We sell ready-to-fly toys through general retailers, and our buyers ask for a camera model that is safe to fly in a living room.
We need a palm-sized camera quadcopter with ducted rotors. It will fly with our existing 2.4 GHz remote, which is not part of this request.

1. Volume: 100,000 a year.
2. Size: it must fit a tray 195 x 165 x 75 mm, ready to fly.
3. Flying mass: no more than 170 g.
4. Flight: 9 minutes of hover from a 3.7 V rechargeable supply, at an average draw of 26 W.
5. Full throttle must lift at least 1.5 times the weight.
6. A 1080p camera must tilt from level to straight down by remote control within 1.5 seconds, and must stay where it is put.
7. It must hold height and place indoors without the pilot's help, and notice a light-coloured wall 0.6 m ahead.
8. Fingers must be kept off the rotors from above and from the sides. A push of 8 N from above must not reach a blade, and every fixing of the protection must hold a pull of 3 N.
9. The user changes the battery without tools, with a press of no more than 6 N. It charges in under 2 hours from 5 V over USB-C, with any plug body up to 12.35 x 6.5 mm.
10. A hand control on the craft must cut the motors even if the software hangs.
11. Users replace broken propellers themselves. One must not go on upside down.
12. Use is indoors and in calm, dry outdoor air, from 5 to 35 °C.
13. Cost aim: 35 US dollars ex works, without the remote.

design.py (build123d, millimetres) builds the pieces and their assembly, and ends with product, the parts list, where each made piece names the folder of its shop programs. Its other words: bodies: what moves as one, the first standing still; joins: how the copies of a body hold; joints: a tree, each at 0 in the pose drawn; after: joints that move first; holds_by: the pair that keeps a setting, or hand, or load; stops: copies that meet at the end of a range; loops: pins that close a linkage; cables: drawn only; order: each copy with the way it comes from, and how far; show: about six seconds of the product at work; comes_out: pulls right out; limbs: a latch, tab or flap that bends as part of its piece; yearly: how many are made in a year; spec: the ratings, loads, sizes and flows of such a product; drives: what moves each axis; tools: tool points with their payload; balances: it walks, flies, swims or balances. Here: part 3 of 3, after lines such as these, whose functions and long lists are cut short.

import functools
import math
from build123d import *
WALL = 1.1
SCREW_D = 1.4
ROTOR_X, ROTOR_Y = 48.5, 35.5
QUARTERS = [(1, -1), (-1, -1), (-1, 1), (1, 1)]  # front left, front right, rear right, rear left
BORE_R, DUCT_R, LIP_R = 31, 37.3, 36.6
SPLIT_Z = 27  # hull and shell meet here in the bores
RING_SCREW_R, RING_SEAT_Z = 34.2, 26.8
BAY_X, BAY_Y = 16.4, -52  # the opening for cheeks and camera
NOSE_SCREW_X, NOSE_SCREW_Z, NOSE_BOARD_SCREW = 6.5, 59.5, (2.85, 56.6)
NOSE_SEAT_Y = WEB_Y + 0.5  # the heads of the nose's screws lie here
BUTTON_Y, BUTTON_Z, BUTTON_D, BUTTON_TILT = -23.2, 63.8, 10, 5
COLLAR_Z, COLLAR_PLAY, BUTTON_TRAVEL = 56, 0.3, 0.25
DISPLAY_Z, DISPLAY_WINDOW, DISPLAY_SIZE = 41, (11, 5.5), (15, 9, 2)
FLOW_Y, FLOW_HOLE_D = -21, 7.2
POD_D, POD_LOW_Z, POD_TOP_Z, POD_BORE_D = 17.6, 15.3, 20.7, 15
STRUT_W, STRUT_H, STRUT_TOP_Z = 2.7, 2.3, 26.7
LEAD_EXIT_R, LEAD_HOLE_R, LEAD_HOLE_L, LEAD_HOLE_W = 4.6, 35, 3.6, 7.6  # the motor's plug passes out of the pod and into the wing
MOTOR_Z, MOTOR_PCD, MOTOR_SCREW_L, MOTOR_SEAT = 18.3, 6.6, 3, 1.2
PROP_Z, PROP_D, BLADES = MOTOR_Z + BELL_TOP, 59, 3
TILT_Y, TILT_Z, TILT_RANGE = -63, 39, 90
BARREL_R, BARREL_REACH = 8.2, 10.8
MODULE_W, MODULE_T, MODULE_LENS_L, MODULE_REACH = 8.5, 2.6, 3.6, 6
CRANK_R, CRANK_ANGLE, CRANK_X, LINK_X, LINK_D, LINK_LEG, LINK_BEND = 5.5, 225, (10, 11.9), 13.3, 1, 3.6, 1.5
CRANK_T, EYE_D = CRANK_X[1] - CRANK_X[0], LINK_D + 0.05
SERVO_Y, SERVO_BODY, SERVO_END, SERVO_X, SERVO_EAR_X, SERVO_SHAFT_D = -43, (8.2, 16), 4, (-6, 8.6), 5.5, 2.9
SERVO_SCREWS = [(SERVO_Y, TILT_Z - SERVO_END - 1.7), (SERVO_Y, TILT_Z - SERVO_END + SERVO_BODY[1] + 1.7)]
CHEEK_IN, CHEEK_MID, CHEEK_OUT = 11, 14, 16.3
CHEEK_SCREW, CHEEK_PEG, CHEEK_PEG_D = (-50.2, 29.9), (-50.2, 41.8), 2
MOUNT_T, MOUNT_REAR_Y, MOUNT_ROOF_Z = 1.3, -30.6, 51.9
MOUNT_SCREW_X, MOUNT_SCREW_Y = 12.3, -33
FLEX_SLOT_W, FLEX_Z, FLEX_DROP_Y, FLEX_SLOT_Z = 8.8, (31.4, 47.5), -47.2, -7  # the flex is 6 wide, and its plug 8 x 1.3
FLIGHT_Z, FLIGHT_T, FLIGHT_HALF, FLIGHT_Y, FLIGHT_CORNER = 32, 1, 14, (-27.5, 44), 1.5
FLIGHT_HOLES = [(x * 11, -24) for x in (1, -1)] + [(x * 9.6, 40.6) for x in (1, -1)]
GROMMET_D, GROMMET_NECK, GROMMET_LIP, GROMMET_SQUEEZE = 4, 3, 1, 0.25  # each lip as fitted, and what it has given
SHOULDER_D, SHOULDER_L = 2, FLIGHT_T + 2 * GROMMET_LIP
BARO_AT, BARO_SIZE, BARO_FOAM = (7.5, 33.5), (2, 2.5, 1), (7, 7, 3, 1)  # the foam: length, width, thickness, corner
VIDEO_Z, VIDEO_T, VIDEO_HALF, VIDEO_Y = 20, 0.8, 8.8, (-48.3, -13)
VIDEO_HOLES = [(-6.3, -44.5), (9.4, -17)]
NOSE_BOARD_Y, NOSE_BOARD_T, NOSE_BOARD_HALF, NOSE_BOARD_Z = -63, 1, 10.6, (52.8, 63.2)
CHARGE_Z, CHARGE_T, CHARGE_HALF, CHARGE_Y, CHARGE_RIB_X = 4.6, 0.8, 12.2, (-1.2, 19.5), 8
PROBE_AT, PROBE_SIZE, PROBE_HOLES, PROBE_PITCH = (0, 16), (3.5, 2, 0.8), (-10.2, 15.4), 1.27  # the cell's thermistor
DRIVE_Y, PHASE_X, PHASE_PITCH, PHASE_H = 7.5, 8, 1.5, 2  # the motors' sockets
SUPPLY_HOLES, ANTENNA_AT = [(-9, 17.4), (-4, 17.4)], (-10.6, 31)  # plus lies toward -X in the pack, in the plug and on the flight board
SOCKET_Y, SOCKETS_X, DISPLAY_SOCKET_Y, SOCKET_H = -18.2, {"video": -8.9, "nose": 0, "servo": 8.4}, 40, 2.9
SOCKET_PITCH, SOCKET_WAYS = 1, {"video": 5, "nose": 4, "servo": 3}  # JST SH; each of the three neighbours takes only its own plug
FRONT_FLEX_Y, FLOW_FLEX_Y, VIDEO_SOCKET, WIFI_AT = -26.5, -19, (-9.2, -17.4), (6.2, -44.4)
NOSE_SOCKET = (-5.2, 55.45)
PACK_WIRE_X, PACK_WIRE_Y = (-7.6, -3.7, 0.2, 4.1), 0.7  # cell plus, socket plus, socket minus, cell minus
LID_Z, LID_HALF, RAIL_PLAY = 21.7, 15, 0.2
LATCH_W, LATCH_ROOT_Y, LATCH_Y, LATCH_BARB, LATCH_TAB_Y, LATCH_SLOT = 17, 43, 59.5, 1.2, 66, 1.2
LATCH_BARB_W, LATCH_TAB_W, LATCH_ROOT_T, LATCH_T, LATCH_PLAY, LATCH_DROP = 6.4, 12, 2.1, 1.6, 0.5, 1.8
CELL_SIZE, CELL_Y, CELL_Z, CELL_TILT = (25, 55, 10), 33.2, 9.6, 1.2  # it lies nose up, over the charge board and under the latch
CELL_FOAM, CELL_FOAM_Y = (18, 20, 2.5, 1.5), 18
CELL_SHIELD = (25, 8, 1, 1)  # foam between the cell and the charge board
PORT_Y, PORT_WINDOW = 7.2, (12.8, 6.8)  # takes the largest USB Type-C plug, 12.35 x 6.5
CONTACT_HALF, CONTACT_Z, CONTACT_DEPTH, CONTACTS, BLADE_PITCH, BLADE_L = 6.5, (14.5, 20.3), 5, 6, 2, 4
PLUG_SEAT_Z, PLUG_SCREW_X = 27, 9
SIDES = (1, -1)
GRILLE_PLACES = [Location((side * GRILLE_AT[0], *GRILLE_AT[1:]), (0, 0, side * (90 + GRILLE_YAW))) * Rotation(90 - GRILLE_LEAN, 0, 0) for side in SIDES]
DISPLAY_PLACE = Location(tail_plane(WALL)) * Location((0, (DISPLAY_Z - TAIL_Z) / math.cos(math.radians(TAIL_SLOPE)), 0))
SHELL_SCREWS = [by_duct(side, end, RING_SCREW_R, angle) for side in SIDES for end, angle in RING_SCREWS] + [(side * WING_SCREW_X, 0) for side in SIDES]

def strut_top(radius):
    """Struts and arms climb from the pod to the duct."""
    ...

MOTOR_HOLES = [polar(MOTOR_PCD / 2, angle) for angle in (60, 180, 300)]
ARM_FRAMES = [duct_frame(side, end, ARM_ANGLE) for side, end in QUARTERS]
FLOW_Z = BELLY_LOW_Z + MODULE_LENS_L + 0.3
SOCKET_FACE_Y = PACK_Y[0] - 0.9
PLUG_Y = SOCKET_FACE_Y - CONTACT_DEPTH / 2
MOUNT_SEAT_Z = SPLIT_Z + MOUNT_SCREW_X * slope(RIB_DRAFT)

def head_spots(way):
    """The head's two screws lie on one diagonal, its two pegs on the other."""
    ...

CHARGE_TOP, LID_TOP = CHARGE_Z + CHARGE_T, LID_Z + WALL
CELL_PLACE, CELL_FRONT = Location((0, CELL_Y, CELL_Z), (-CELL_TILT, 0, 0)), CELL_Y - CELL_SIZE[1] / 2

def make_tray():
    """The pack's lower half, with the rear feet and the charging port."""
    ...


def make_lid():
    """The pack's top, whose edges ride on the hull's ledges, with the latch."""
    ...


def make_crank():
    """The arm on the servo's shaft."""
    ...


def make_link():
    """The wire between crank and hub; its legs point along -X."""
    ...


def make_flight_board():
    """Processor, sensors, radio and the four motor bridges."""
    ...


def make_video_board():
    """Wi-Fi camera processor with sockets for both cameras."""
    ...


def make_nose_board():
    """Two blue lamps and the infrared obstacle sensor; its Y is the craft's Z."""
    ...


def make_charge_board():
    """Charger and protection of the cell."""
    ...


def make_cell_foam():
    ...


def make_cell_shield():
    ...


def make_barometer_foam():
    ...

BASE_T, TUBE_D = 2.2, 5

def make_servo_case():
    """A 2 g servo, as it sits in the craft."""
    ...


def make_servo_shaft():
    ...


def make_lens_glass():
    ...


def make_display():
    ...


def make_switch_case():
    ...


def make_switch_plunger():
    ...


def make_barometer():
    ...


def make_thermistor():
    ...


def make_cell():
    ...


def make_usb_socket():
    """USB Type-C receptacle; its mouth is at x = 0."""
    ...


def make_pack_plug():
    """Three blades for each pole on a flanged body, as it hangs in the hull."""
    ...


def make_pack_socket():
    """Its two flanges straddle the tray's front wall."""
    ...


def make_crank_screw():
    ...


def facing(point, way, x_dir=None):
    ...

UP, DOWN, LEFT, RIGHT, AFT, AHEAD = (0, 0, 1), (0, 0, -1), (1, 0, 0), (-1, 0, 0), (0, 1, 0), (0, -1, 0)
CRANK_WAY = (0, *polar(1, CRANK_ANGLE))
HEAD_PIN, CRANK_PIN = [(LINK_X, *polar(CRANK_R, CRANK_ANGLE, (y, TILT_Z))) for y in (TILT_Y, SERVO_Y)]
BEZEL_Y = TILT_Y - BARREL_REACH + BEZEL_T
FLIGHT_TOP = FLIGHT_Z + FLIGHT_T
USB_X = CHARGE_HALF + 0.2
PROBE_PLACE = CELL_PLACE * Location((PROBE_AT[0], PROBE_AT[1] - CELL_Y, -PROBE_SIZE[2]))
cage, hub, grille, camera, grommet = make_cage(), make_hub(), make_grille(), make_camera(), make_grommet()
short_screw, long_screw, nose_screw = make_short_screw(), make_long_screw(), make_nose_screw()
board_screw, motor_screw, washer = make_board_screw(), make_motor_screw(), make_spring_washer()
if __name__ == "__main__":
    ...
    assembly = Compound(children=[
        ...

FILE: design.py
        facing((0, BEZEL_Y - 0.05, TILT_Z), AHEAD) * make_lens_glass(),  # Lens glass-1
        facing((0, TILT_Y - MODULE_REACH, TILT_Z), AHEAD, LEFT) * camera,  # Front camera-1
        facing((0, FLOW_Y, FLOW_Z), DOWN, LEFT) * camera,  # Belly camera-1
        Location() * make_servo_case(),  # Servo case-1
        facing((CRANK_X[0], SERVO_Y, TILT_Z), LEFT, CRANK_WAY) * make_servo_shaft(),  # Servo shaft-1
        facing((CRANK_X[0], SERVO_Y, TILT_Z), LEFT, CRANK_WAY) * make_crank(),  # Crank-1
        facing((CRANK_X[1], SERVO_Y, TILT_Z), LEFT) * make_crank_screw(),  # Crank screw-1
        Location(HEAD_PIN) * make_link(),  # Link-1
        Location((0, 0, FLIGHT_Z)) * make_flight_board(),  # Flight board-1
        *[Location((*at, FLIGHT_Z)) * grommet for at in FLIGHT_HOLES],  # Grommet
        Location((0, BUTTON_Y, FLIGHT_TOP)) * make_switch_case(),  # Switch case-1
        Location((0, BUTTON_Y, FLIGHT_TOP)) * make_switch_plunger(),  # Switch plunger-1
        Location((*BARO_AT, FLIGHT_TOP)) * make_barometer(),  # Barometer-1
        Location((*BARO_AT, FLIGHT_TOP)) * make_barometer_foam(),  # Barometer foam-1
        Location((0, 0, VIDEO_Z)) * make_video_board(),  # Video board-1
        facing((0, NOSE_BOARD_Y, 0), AHEAD, LEFT) * make_nose_board(),  # Nose board-1
        DISPLAY_PLACE * make_display(),  # Display-1
        Location() * make_pack_plug(),  # Pack plug-1
        Location() * make_tray(),  # Pack tray-1
        Location() * make_lid(),  # Pack lid-1
        Location() * make_pack_socket(),  # Pack socket-1
        CELL_PLACE * make_cell(),  # Cell-1
        CELL_PLACE * Location((0, CELL_FOAM_Y - CELL_Y, CELL_SIZE[2])) * make_cell_foam(),  # Cell foam-1
        CELL_PLACE * Location((0, (CELL_SHIELD[1] - CELL_SIZE[1]) / 2, -CELL_SHIELD[2])) * make_cell_shield(),  # Cell shield-1
        PROBE_PLACE * make_thermistor(),  # Thermistor-1
        Location((0, 0, CHARGE_Z)) * make_charge_board(),  # Charge board-1
        Location((USB_X, PORT_Y, CHARGE_TOP)) * make_usb_socket(),  # USB socket-1
        *[facing((*at, RING_SEAT_Z), DOWN) * short_screw for at in SHELL_SCREWS],  # Shell screw
        *[facing((*at, VIDEO_Z + VIDEO_T), UP) * short_screw for at in VIDEO_HOLES],  # Video screw
        *[facing((side * PLUG_SCREW_X, PLUG_Y, PLUG_SEAT_Z + 1), UP) * short_screw for side in SIDES],  # Plug screw
        *[facing((side * MOUNT_SCREW_X, MOUNT_SCREW_Y, 2 * SPLIT_Z + MOUNT_T - MOUNT_SEAT_Z + 0.01), UP) * short_screw for side in SIDES],  # Mount screw
        *[facing((SERVO_EAR_X + 1, *at), LEFT) * short_screw for at in SERVO_SCREWS],  # Servo screw
        *[facing((x, TILT_Y + WALL, TILT_Z + z), AFT) * short_screw for x, z in head_spots(1)],  # Head screw
        *[facing((side * (CHEEK_IN + 1.9), *CHEEK_SCREW), (side, 0, 0)) * long_screw for side in SIDES],  # Cheek screw
        *[facing((side * NOSE_SCREW_X, NOSE_SEAT_Y, NOSE_SCREW_Z), AHEAD) * nose_screw for side in SIDES],  # Nose screw
        facing((NOSE_BOARD_SCREW[0], NOSE_BOARD_Y - NOSE_BOARD_T, NOSE_BOARD_SCREW[1]), AHEAD) * short_screw,  # Sensor screw-1
        *[facing((*at, FLIGHT_TOP + GROMMET_LIP), UP) * board_screw for at in FLIGHT_HOLES],  # Board screw
    ])


def copies(name, count):
    return [f"{name}-{k + 1}" for k in range(count)]


def made(folder, material, finish):
    return {"folder": folder, "material": material, "finish": finish}


def bought(name, material, finish, grams, **more):
    return {"bought": name, "material": material, "finish": finish, "grams": grams, **more}


def fine_thread(male, start, length):
    """M1.4 x 0.3 along z."""
    return {"male": male, "d": SCREW_D, "pitch": 0.3, "from": list(start), "to": [*start[:2], start[2] + length]}


def tapping(length, kind="pan head", plain=0):
    return bought(f"thread-forming {kind} screw 1.4 x {length}", "steel", "blackened steel", round(0.035 + 0.01 * length + 0.02 * plain, 3),
                  threads=[{"male": True, "d": SCREW_D, "pitch": -0.45, "from": [0, 0, -plain], "to": [0, 0, -length]}])


def put(*names, way=UP, travel=30, **more):
    return {"put": list(names), "from": list(way), "travel": travel, **more}


def lead(d, colour, *points, body="frame"):
    return {"d": d, "finish": f"{colour} rubber", "through": [[p[2] if len(p) > 2 else body, list(p[0]), list(p[1])] for p in points]}


def loom(colours, *points):
    """Thin cores side by side, at the pitch of their plugs. Each point has its place, its direction, and the way from pin 1 to the last."""
    shifts = [(k - (len(colours) - 1) / 2) * SOCKET_PITCH for k in range(len(colours))]
    return [lead(0.6, colour, *((Vector(at) + Vector(row) * shift * (1 if k in (0, len(points) - 1) else 0.7), way) for k, (at, way, row) in enumerate(points)))
            for colour, shift in zip(colours, shifts)]


def phase_lead(k, wire):
    """From a motor's base, under its arm, through the wing and up to its socket on the flight board."""
    (side, end), frame, climb = QUARTERS[k], ARM_FRAMES[k], (STRUT_TOP_Z - POD_TOP_Z) / (BORE_R - POD_D / 2)
    lane = (1 - wire) * side * end * 0.9

    def along(radius, z, rise):
        here, there = [(frame * Location(p)).position for p in ((radius, lane, z), (radius + 1, lane, z + rise))]
        return here, there - here

    y, z = end * (DRIVE_Y + (wire - 1) * PHASE_PITCH), FLIGHT_TOP + PHASE_H / 2
    return lead(0.9, ("red", "black", "white")[::side * end][wire], along(LEAD_EXIT_R, MOTOR_Z + 0.5, 0), along(9, strut_top(9) - 1.8, climb), along(BORE_R + 1.4, strut_top(BORE_R) - 1.8, 0.17),
                ((side * 25, end * (2.6 + 1.2 * wire), 27.6), (-side, 0, 0.8)), ((side * (FLIGHT_HALF + 1.5), y, z), (-side, 0, 0)), ((side * (PHASE_X + 3.3), y, z), (-side, 0, 0)))


SILVER, GREY, BLACK = "#d9dbde paint", "#55575a plastic", "#1b1b1c plastic"
MOTOR = "brushless outrunner motor 1403 with knurled 1.5 shaft and three-way plug, 10000 rpm/V, 3.7 V 4.5 A"
SERVO = "2 g micro servo 3.7 V 0.2 A, 250:1 spur gears, with potentiometer"
SWITCH = "tactile push switch 4.2 x 3.2, 1.6 N, 12 V 50 mA"
ROTORS = ["front left rotor", "front right rotor", "rear right rotor", "rear left rotor"]
PROP_COPIES = ["Clockwise propeller-1", "Anticlockwise propeller-1", "Clockwise propeller-2", "Anticlockwise propeller-2"]
SPIN = [-1, 1, -1, 1]
FOUR_CORES = ("red", "black", "yellow", "white")
SOCKET_TOP = FLIGHT_TOP + SOCKET_H
VIDEO_TOP = VIDEO_Z + VIDEO_T
LATCH_ANGLE = 5

product = {
    "name": "Ducted camera quadcopter",
    "yearly": 100000,
    "pieces": {
        "Hull": made("hull", "ABS", GREY),
        "Shell": made("shell", "ABS", SILVER),
        "Nose cover": made("nose_cover", "ABS", SILVER),
        "Window": made("window", "PC", "#2c2d30 plastic"),
        "Emitter sleeve": made("emitter_sleeve", "silicone", "black rubber"),
        "Left light guide": made("left_light_guide", "PS", "#22d3f5 plastic"),
        "Right light guide": made("right_light_guide", "PS", "#22d3f5 plastic"),
        "Left cheek": made("left_cheek", "ABS", SILVER),
        "Right cheek": made("right_cheek", "ABS", SILVER),
        "Left pad": made("left_pad", "ABS", BLACK),
        "Right pad": made("right_pad", "ABS", BLACK),
        "Grille": made("grille", "ABS", "#38393b plastic"),
        "Button": made("button", "ABS", "#66686b plastic"),
        "Cage": made("cage", "PA6-GF30", "#262627 plastic"),
        "Clockwise propeller": made("clockwise_propeller", "PA6", "#8b8d90 plastic"),
        "Anticlockwise propeller": made("anticlockwise_propeller", "PA6", "#8b8d90 plastic"),
        "Mount": made("mount", "ABS", BLACK),
        "Head front": made("head_front", "ABS", BLACK),
        "Head back": made("head_back", "ABS", BLACK),
        "Hub": made("hub", "acetal (POM)", BLACK),
        "Bezel": made("bezel", "ABS", BLACK),
        "Crank": made("crank", "acetal (POM)", "white plastic"),
        "Link": made("link", "stainless steel 304", "stainless steel"),
        "Pack tray": made("pack_tray", "ABS", GREY),
        "Pack lid": made("pack_lid", "ABS", GREY),
        "Cell foam": made("cell_foam", "foam", "black foam"),
        "Cell shield": made("cell_shield", "foam", "black foam"),
        "Barometer foam": made("barometer_foam", "foam", "black foam"),
        "Flight board": made("flight_board", "FR4", "green"),
        "Video board": made("video_board", "FR4", "blue"),
        "Nose board": made("nose_board", "FR4", "black"),
        "Charge board": made("charge_board", "FR4", "green"),
        "Motor base": bought(MOTOR, "aluminium", "dark grey paint", 0.9, threads=[fine_thread(False, (*at, 0), BASE_T) for at in MOTOR_HOLES]),
        "Motor stator": bought(MOTOR, "electrical steel", "blackened steel", 1.7),
        "Motor winding": bought(MOTOR, "copper", "copper", 1.2),
        "Motor bearing": bought(MOTOR, "bearing steel", "steel", 0.12),
        "Motor bell": bought(MOTOR, "steel", "aluminium", 2.1),
        "Motor magnets": bought(MOTOR, "neodymium", "nickel", 1),
        "Motor clip": bought(MOTOR, "spring steel", "blackened steel", 0.02),
        "Servo case": bought(SERVO, "ABS", "#23407a plastic", 2.1),
        "Servo shaft": bought(SERVO, "acetal (POM)", "white plastic", 0.1, threads=[fine_thread(False, (0, 0, CRANK_T), -MOTOR_SCREW_L - 1)]),
        "Front camera": bought("camera module OV5640 1080p 8.5 x 8.5 with lens, flex and 24-way board-to-board plug, 2.8 V 0.25 W", "plastic", "#1c2236 plastic", 0.6),
        "Belly camera": bought("optical flow camera module VGA 8.5 x 8.5 with lens and 8-way flex, 2.8 V 0.1 W", "plastic", "#1c2236 plastic", 0.5),
        "Lens glass": bought("cover glass disc 6 x 0.5", "glass", "clear", 0.04),
        "Display": bought("segment LCD charge display module 15 x 9 with I2C driver and lead, 3.3 V 0.01 W", "glass", "#20262a plastic", 0.6),
        "Switch case": bought(SWITCH, "plastic", "steel", 0.05),
        "Switch plunger": bought(SWITCH, "plastic", BLACK, 0.01),
        "Barometer": bought("barometric pressure sensor BMP280, 3.3 V", "plastic", "steel", 0.01),
        "Grommet": bought("silicone damping grommet 4 x 3.5, bore 2, for a 3 mm hole in a 1 mm board", "silicone", "#2f62c4 rubber", 0.03),
        "Spring washer": bought("bowed spring washer 3.1 x 6.3 x 0.12, 0.8 high", "stainless spring steel 301", "stainless steel", 0.02, flexible=True),
        "Cell": bought("lithium polymer pouch cell 102555, 3.7 V 1200 mAh 25C", "aluminium", "aluminium", 27),
        "Thermistor": bought("NTC thermistor 100k on two leads", "plastic", BLACK, 0.05),
        "USB socket": bought("USB Type-C receptacle, 6 pins, 5 V 3 A", "stainless steel", "stainless steel", 0.6),
        "Pack plug": bought("battery blade plug, 6 blades at 2 mm, 30 V 21 A", "PA6", BLACK, 1.3),
        "Pack socket": bought("battery blade socket, 6 ways at 2 mm, 30 V 21 A", "PA6", BLACK, 0.9),
        "Motor screw": bought("pan head screw M1.4 x 3 with locking patch", "steel", "blackened steel", 0.06, threads=[fine_thread(True, (0, 0, 0), -MOTOR_SCREW_L)]),
        "Crank screw": bought("washer head screw M1.4 x 3 with locking patch", "steel", "blackened steel", 0.08, threads=[fine_thread(True, (0, 0, 0), -MOTOR_SCREW_L)]),
        **{f"{name} screw": tapping(4) for name in ("Shell", "Video", "Plug", "Mount", "Servo", "Head", "Sensor")},
        "Cheek screw": tapping(5),
        "Nose screw": tapping(6),
        "Board screw": tapping(6, "washer head shoulder", SHOULDER_L),
    },
    "bodies": {
        "frame": ["Hull-1"],
        **{name: [f"Motor bell-{k + 1}", f"Motor magnets-{k + 1}", f"Motor clip-{k + 1}", PROP_COPIES[k]] for k, name in enumerate(ROTORS)},
        "head": ["Head front-1", "Head back-1", "Hub-1", "Hub-2", "Bezel-1", "Lens glass-1", "Front camera-1", *copies("Head screw", 2), *copies("Spring washer", 2)],
        "crank": ["Servo shaft-1", "Crank-1", "Crank screw-1"],
        "link": ["Link-1"],
        "button": ["Button-1", "Switch plunger-1"],  # the button only rests on the plunger, and can lift by the flange's play; they move as one
        "pack": ["Pack tray-1", "Pack lid-1", "Pack socket-1", "Cell-1", "Cell foam-1", "Cell shield-1", "Thermistor-1", "Charge board-1", "USB socket-1"],
    },
    "joins": [
        *[[PROP_COPIES[k], f"Motor bell-{k + 1}", "press"] for k in range(4)],
        *[[cage_copy, "Hull-1", "snap"] for cage_copy in copies("Cage", 2)],
        *[[name, "Shell-1", "glue"] for name in ("Grille-1", "Grille-2", "Display-1")],
        *[[name, "Nose cover-1", "glue"] for name in ("Left light guide-1", "Right light guide-1")],
        ["Nose cover-1", "Shell-1", "snap"], ["Window-1", "Nose cover-1", "snap"], ["Button-1", "Switch plunger-1", "rests"],
        ["Left pad-1", "Left cheek-1", "glue"], ["Right pad-1", "Right cheek-1", "glue"],
        ["Front camera-1", "Head front-1", "glue"], ["Bezel-1", "Head front-1", "glue"], ["Lens glass-1", "Bezel-1", "glue"],
        ["Crank-1", "Servo shaft-1", "press"],
        ["Belly camera-1", "Hull-1", "glue"],
        ["Switch case-1", "Flight board-1", "solder"], ["Barometer-1", "Flight board-1", "solder"],
        ["Barometer foam-1", "Flight board-1", "glue"],  # round its rim only, so that the sensor's port stays open
        ["Pack lid-1", "Pack tray-1", "weld"],  # ultrasonic, on the lid's two ridges
        *[[name, "Cell-1", "glue"] for name in ("Pack tray-1", "Cell foam-1", "Cell shield-1", "Thermistor-1")],
        ["Charge board-1", "Pack tray-1", "glue"], ["USB socket-1", "Charge board-1", "solder"],
    ],
    "joints": [
        *[{"name": name, "type": "hinge", "on": "frame", "moves": name, "at": [side * ROTOR_X, end * ROTOR_Y, PROP_Z], "axis": UP} for name, (side, end) in zip(ROTORS, QUARTERS)],
        {"name": "camera tilt", "type": "hinge", "on": "frame", "moves": "head", "at": [0, TILT_Y, TILT_Z], "axis": LEFT, "range": [0, TILT_RANGE], "holds_by": ["Spring washer-1", "Left cheek-1"]},
        {"name": "servo", "type": "hinge", "on": "frame", "moves": "crank", "at": [CRANK_X[0], SERVO_Y, TILT_Z], "axis": LEFT},
        {"name": "link", "type": "hinge", "on": "crank", "moves": "link", "at": CRANK_PIN, "axis": LEFT},
        {"name": "button", "type": "slide", "on": "frame", "moves": "button", "at": [0, BUTTON_Y, BUTTON_Z], "axis": DOWN, "range": [0, BUTTON_TRAVEL], "holds_by": ["Switch plunger-1", "Switch case-1"]},
        {"name": "pack", "type": "slide", "on": "frame", "moves": "pack", "at": [0, CELL_Y, LID_Z], "axis": AFT, "range": [0, 62], "comes_out": True, "after": {"latch": -LATCH_ANGLE}},
    ],
    "loops": [{"between": ["link", "head"], "at": HEAD_PIN, "axis": LEFT}],
    "limbs": [{"name": "latch", "of": "Pack lid-1", "box": [[-LATCH_W / 2 - 0.3, LATCH_ROOT_Y + 1, LID_TOP - LATCH_ROOT_T - 0.2], [LATCH_W / 2 + 0.3, LATCH_TAB_Y + 2, LID_Z + 3]],
               "at": [0, LATCH_ROOT_Y + 1, LID_TOP - LATCH_ROOT_T / 2], "axis": LEFT, "range": [-LATCH_ANGLE, 0]}],
    "stops": [{"joint": "button", "at": BUTTON_TRAVEL, "between": ["Switch plunger-1", "Switch case-1"]},
              {"joint": "pack", "at": 0, "between": ["Pack socket-1", "Pack plug-1"]}],
    "drives": [
        # Hover takes 2.3 mN m at 19,000 rpm. Full throttle on 3.7 V gives 24,700 rpm and 3.9 mN m, and lifts 1.7 times the weight
        *[{"joint": name, "by": [f"Motor stator-{k + 1}", f"Motor bell-{k + 1}"], "rated": 0.003, "peak": 0.004, "speed": 148000} for k, name in enumerate(ROTORS)],
        {"joint": "camera tilt", "by": ["Servo case-1", "Servo shaft-1"], "rated": 0.015, "peak": 0.02, "speed": 90},
    ],
    "tools": [{"on": "Front camera-1", "at": [0, TILT_Y - BARREL_REACH, TILT_Z], "payload_kg": 0}],
    "balances": True,
    # Supply rails
    #   Cell, 3.7 V, 7.6 A in hover and 18 A at full throttle: cell -> protection on the charge board, which opens above 22 A -> socket and plug -> two 1.8 leads -> flight board.
    #     The processor reads the cell's voltage and trims the throttle, so that a full cell gives the motors no more than one at 3.7 V.
    #   Switched 3.7 V, 17.5 A: four transistors on the flight board feed the motor bridges, their controllers and the servo.
    #   4 V, 0.7 A: boost converter on the flight board, which holds it while the cell sags. It feeds two regulators:
    #     3.3 V, 0.15 A, for processor, sensors, radio, display and nose board; 3.3 V, 0.55 A, for the video board, which makes 2.8 and 1.5 V for the cameras.
    #   5 V, 1 A: USB socket -> switching charger on the charge board, with a thermistor taped to the cell's underside above it.
    # Loads and inputs
    #   Each motor, 4.4 A at full throttle: its own controller and three half bridges, by three 0.9 leads and a keyed plug; the back voltage against a star point gives the rotor's place.
    #   Servo: pulse output, three-core lead. Nose lamps and infrared sensor: four-core lead. Display: I2C, four-core lead.
    #   Both cameras: flexes to the video board, which has a four-core lead (power and serial line) to the flight board. Each radio has a wire antenna.
    #   The button is the stop: each press turns over a latch that works the four transistors, the converter and the regulators without the processor. There are no brakes, encoders or fans.
    "cables": [
        *[phase_lead(k, wire) for k in range(4) for wire in range(3)],
        # The pack's plug comes soldered to the flight board, on leads that let the board swing aside while the plug is screwed down
        *[lead(1.8, colour, ((side * 2.4, SOCKET_FACE_Y, 25.4), AFT), ((x + 4.5 + side * 0.4, y - 9.5, 25.3), (-0.6, 1, 0)), ((x, y, FLIGHT_Z), UP)) for side, (x, y), colour in zip((-1, 1), SUPPLY_HOLES, ("red", "black"))],
        # Cell, socket and thermistor are soldered to the charge board from its underside, before it goes into the tray
        *[lead(1.8, colour, ((side * 6.2, CELL_FRONT, 13.3), AHEAD), ((x, PACK_WIRE_Y, CHARGE_TOP + 1.6), DOWN), ((x, PACK_WIRE_Y, CHARGE_TOP), DOWN), body="pack")
          for side, x, colour in zip((-1, 1), PACK_WIRE_X[::3], ("red", "black"))],
        *[lead(1.8, colour, ((side * 2.2, PACK_WIRE_Y - 0.6, CONTACT_Z[0]), DOWN), ((x, PACK_WIRE_Y, CHARGE_TOP), DOWN), body="pack") for side, x, colour in zip((-1, 1), PACK_WIRE_X[1:3], ("red", "black"))],
        *[lead(0.5, "white", ((PROBE_PLACE * Location((-PROBE_SIZE[0] / 2, side / 2, PROBE_SIZE[2] / 2))).position, RIGHT),
               ((PROBE_HOLES[0], PROBE_HOLES[1] + (1 + side) * PROBE_PITCH / 2, CHARGE_TOP), DOWN), body="pack") for side in SIDES],
        # The front flex lies in a loop behind the head, runs aft under the mount, and its plug is pressed down behind it
        lead(0.3, "#c9862b", ((0, TILT_Y - MODULE_REACH + MODULE_T, TILT_Z - 3), AFT, "head"), ((0, TILT_Y + 4.5, TILT_Z + FLEX_SLOT_Z), AFT, "head"), ((0, TILT_Y + 8.2, TILT_Z + FLEX_SLOT_Z + 0.2), (0, 1, 0.3), "head"),
             ((0, BAY_Y + 0.2, TILT_Z + 2), UP), ((0, FLEX_DROP_Y - 0.2, TILT_Z + 2), DOWN), ((0, FLEX_DROP_Y, SPLIT_Z + 0.5), DOWN), ((0, FLEX_DROP_Y + 3, 24.6), AFT),
             ((0, FRONT_FLEX_Y - 1.5, VIDEO_TOP + 1.1), AFT)),
        lead(0.3, "#c9862b", ((0, FLOW_Y + MODULE_W / 2, FLOW_Z + 2.3), AFT), ((0, VIDEO_Y[1], FLOW_Z + 2.3), AFT), ((0, VIDEO_Y[1] + 2, VIDEO_Z - 0.7), UP), ((0, VIDEO_Y[1], VIDEO_TOP + 0.7), AHEAD),
             ((0, FLOW_FLEX_Y + 3.6, VIDEO_TOP + 0.7), AHEAD)),
        # The video lead has a four-way plug at the video board, and at the flight board a five-way one whose last way is empty
        *loom(FOUR_CORES, ((*VIDEO_SOCKET, VIDEO_TOP + SOCKET_H), UP, AFT), ((-5.5, -24, 29.4), AHEAD, LEFT), ((-6, FLIGHT_Y[0] - 3, 35), UP, LEFT),
              ((-7.5, -24, 42), AFT, DOWN), ((SOCKETS_X["video"] + SOCKET_PITCH / 2, SOCKET_Y, SOCKET_TOP), DOWN, RIGHT)),
        *loom(("#7a4a25", "red", "#e58a1f"), ((SERVO_X[0] + 2, SERVO_Y + SERVO_BODY[0] / 2, 48), AFT, RIGHT), ((4.4, -29, 47), (0.7, 1, 0), RIGHT), ((SOCKETS_X["servo"], SOCKET_Y, SOCKET_TOP), DOWN, RIGHT)),
        *loom(FOUR_CORES, ((NOSE_SOCKET[0], NOSE_BOARD_Y + SOCKET_H, NOSE_SOCKET[1]), AFT, LEFT), ((-5.5, -38, 54), (0, 1, -0.2), LEFT), ((-5.5, -23, 49), (0.1, 1, -0.4), DOWN),
              ((-1, -16.6, 42), (0.3, 0, -1), RIGHT), ((SOCKETS_X["nose"], SOCKET_Y, SOCKET_TOP), DOWN, RIGHT)),
        # The display's lead lies in a loop, long enough to be plugged with the shell lifted
        *loom(FOUR_CORES, ((DISPLAY_PLACE * Location((0, 0, -DISPLAY_SIZE[2]))).position, AHEAD, LEFT), ((0, 38, 51), AHEAD, LEFT), ((0, 14, 52), AHEAD, LEFT), ((0, 10, 48), DOWN, LEFT),
              ((0, 14, 44), AFT, LEFT), ((0, 34, 43), AFT, LEFT), ((0, DISPLAY_SOCKET_Y, SOCKET_TOP), DOWN, LEFT)),
        lead(0.6, "white", ((*ANTENNA_AT, FLIGHT_TOP), UP), ((-11, 27, 46), (0, -1, 1)), ((-11.6, 12, 50), AHEAD)),
        lead(0.8, "grey", ((*WIFI_AT, VIDEO_TOP), UP), ((6.8, WIFI_AT[1] + 6, 25), AFT), ((7.2, -15, 25.2), AFT)),
    ],
    "order": [
        {"group": "head", "steps": [put("Head front-1"), put("Front camera-1", way=AFT), put("Hub-1", "Hub-2", way=AFT), put("Head back-1", way=AFT), put(*copies("Head screw", 2), way=AFT),
                                    put("Bezel-1", way=AHEAD), put("Lens glass-1", way=AHEAD), put("Spring washer-1", way=LEFT), put("Spring washer-2", way=RIGHT)]},
        {"group": "camera unit", "steps": [put("Mount-1"), put("Servo case-1", "Servo shaft-1", way=LEFT), put(*copies("Servo screw", 2), way=LEFT), put("Crank-1", way=LEFT), put("Crank screw-1", way=LEFT),
                                           put("Right cheek-1", way=RIGHT), put("Cheek screw-2", way=RIGHT), put("@head", way=LEFT), put("Link-1", way=LEFT),
                                           put("Left cheek-1", way=LEFT), put("Cheek screw-1", way=LEFT), put("Left pad-1", way=LEFT), put("Right pad-1", way=RIGHT),
                                           put("Nose board-1", way=AHEAD), put("Sensor screw-1", way=AHEAD)]},
        {"group": "flight board", "steps": [put("Flight board-1"), put("Switch case-1", "Switch plunger-1"), put("Barometer-1"), put("Barometer foam-1"), put(*copies("Grommet", 4))]},
        {"group": "chassis", "steps": [
            put("Hull-1"),
            *[put(f"Motor base-{k}", f"Motor stator-{k}", f"Motor winding-{k}", f"Motor bearing-{k}", f"Motor bearing-{k + 4}", f"Motor bell-{k}", f"Motor magnets-{k}", f"Motor clip-{k}") for k in range(1, 5)],
            put(*copies("Motor screw", 12), way=DOWN),
            put("Belly camera-1"), put("Video board-1"), put(*copies("Video screw", 2)),
            put("@camera unit", travel=50), put(*copies("Mount screw", 2), travel=40),
            put("Pack plug-1"), put(*copies("Plug screw", 2)), put("@flight board"), put(*copies("Board screw", 4))]},
        # The shell lies on its back, so that the button stays in its collar, and the chassis is lowered into it
        put("Shell-1"), put("Button-1", way=DOWN, travel=45), put("Display-1", way=DOWN), put("Nose cover-1", way=AHEAD, travel=65),
        *[put(f"Grille-{k + 1}", way=Plane(place).z_dir, travel=12) for k, place in enumerate(GRILLE_PLACES)],
        put("@chassis", way=DOWN, travel=50), put(*copies("Shell screw", len(SHELL_SCREWS)), way=DOWN),
        put(*copies("Nose screw", 2), way=AHEAD), put("Emitter sleeve-1", way=AHEAD), put("Left light guide-1", "Right light guide-1", way=AHEAD), put("Window-1", way=AHEAD),
        put(*PROP_COPIES), put("Cage-1", "Cage-2"),
        {"group": "cell", "steps": [put("Cell-1"), put("Cell foam-1"), put("Cell shield-1", "Thermistor-1", way=DOWN)]},
        {"group": "wired cell", "steps": [put("Charge board-1"), put("USB socket-1"), put("@cell"), put("Pack socket-1")]},
        {"group": "pack", "steps": [put("Pack tray-1"), put("@wired cell"), put("Pack lid-1")]},
        put("@pack", way=AFT, travel=75),
    ],
    "show": [
        {"move": {"button": BUTTON_TRAVEL}, "seconds": 0.3},
        {"move": {"button": 0}, "light": True, "seconds": 0.3},
        *[{"move": {**{name: way * turned for name, way in zip(ROTORS, SPIN)}, "camera tilt": tilt}, "seconds": seconds, "steady": True}
          for turned, tilt, seconds in ((720, 0, 1), (2880, TILT_RANGE, 2), (3600, TILT_RANGE, 0.6), (5760, 0, 2))],
    ],
    "spec": {"size": [175, 145, None], "grams": 147, "volts": 3.7, "watts": 26, "run_hours": 0.15},
}
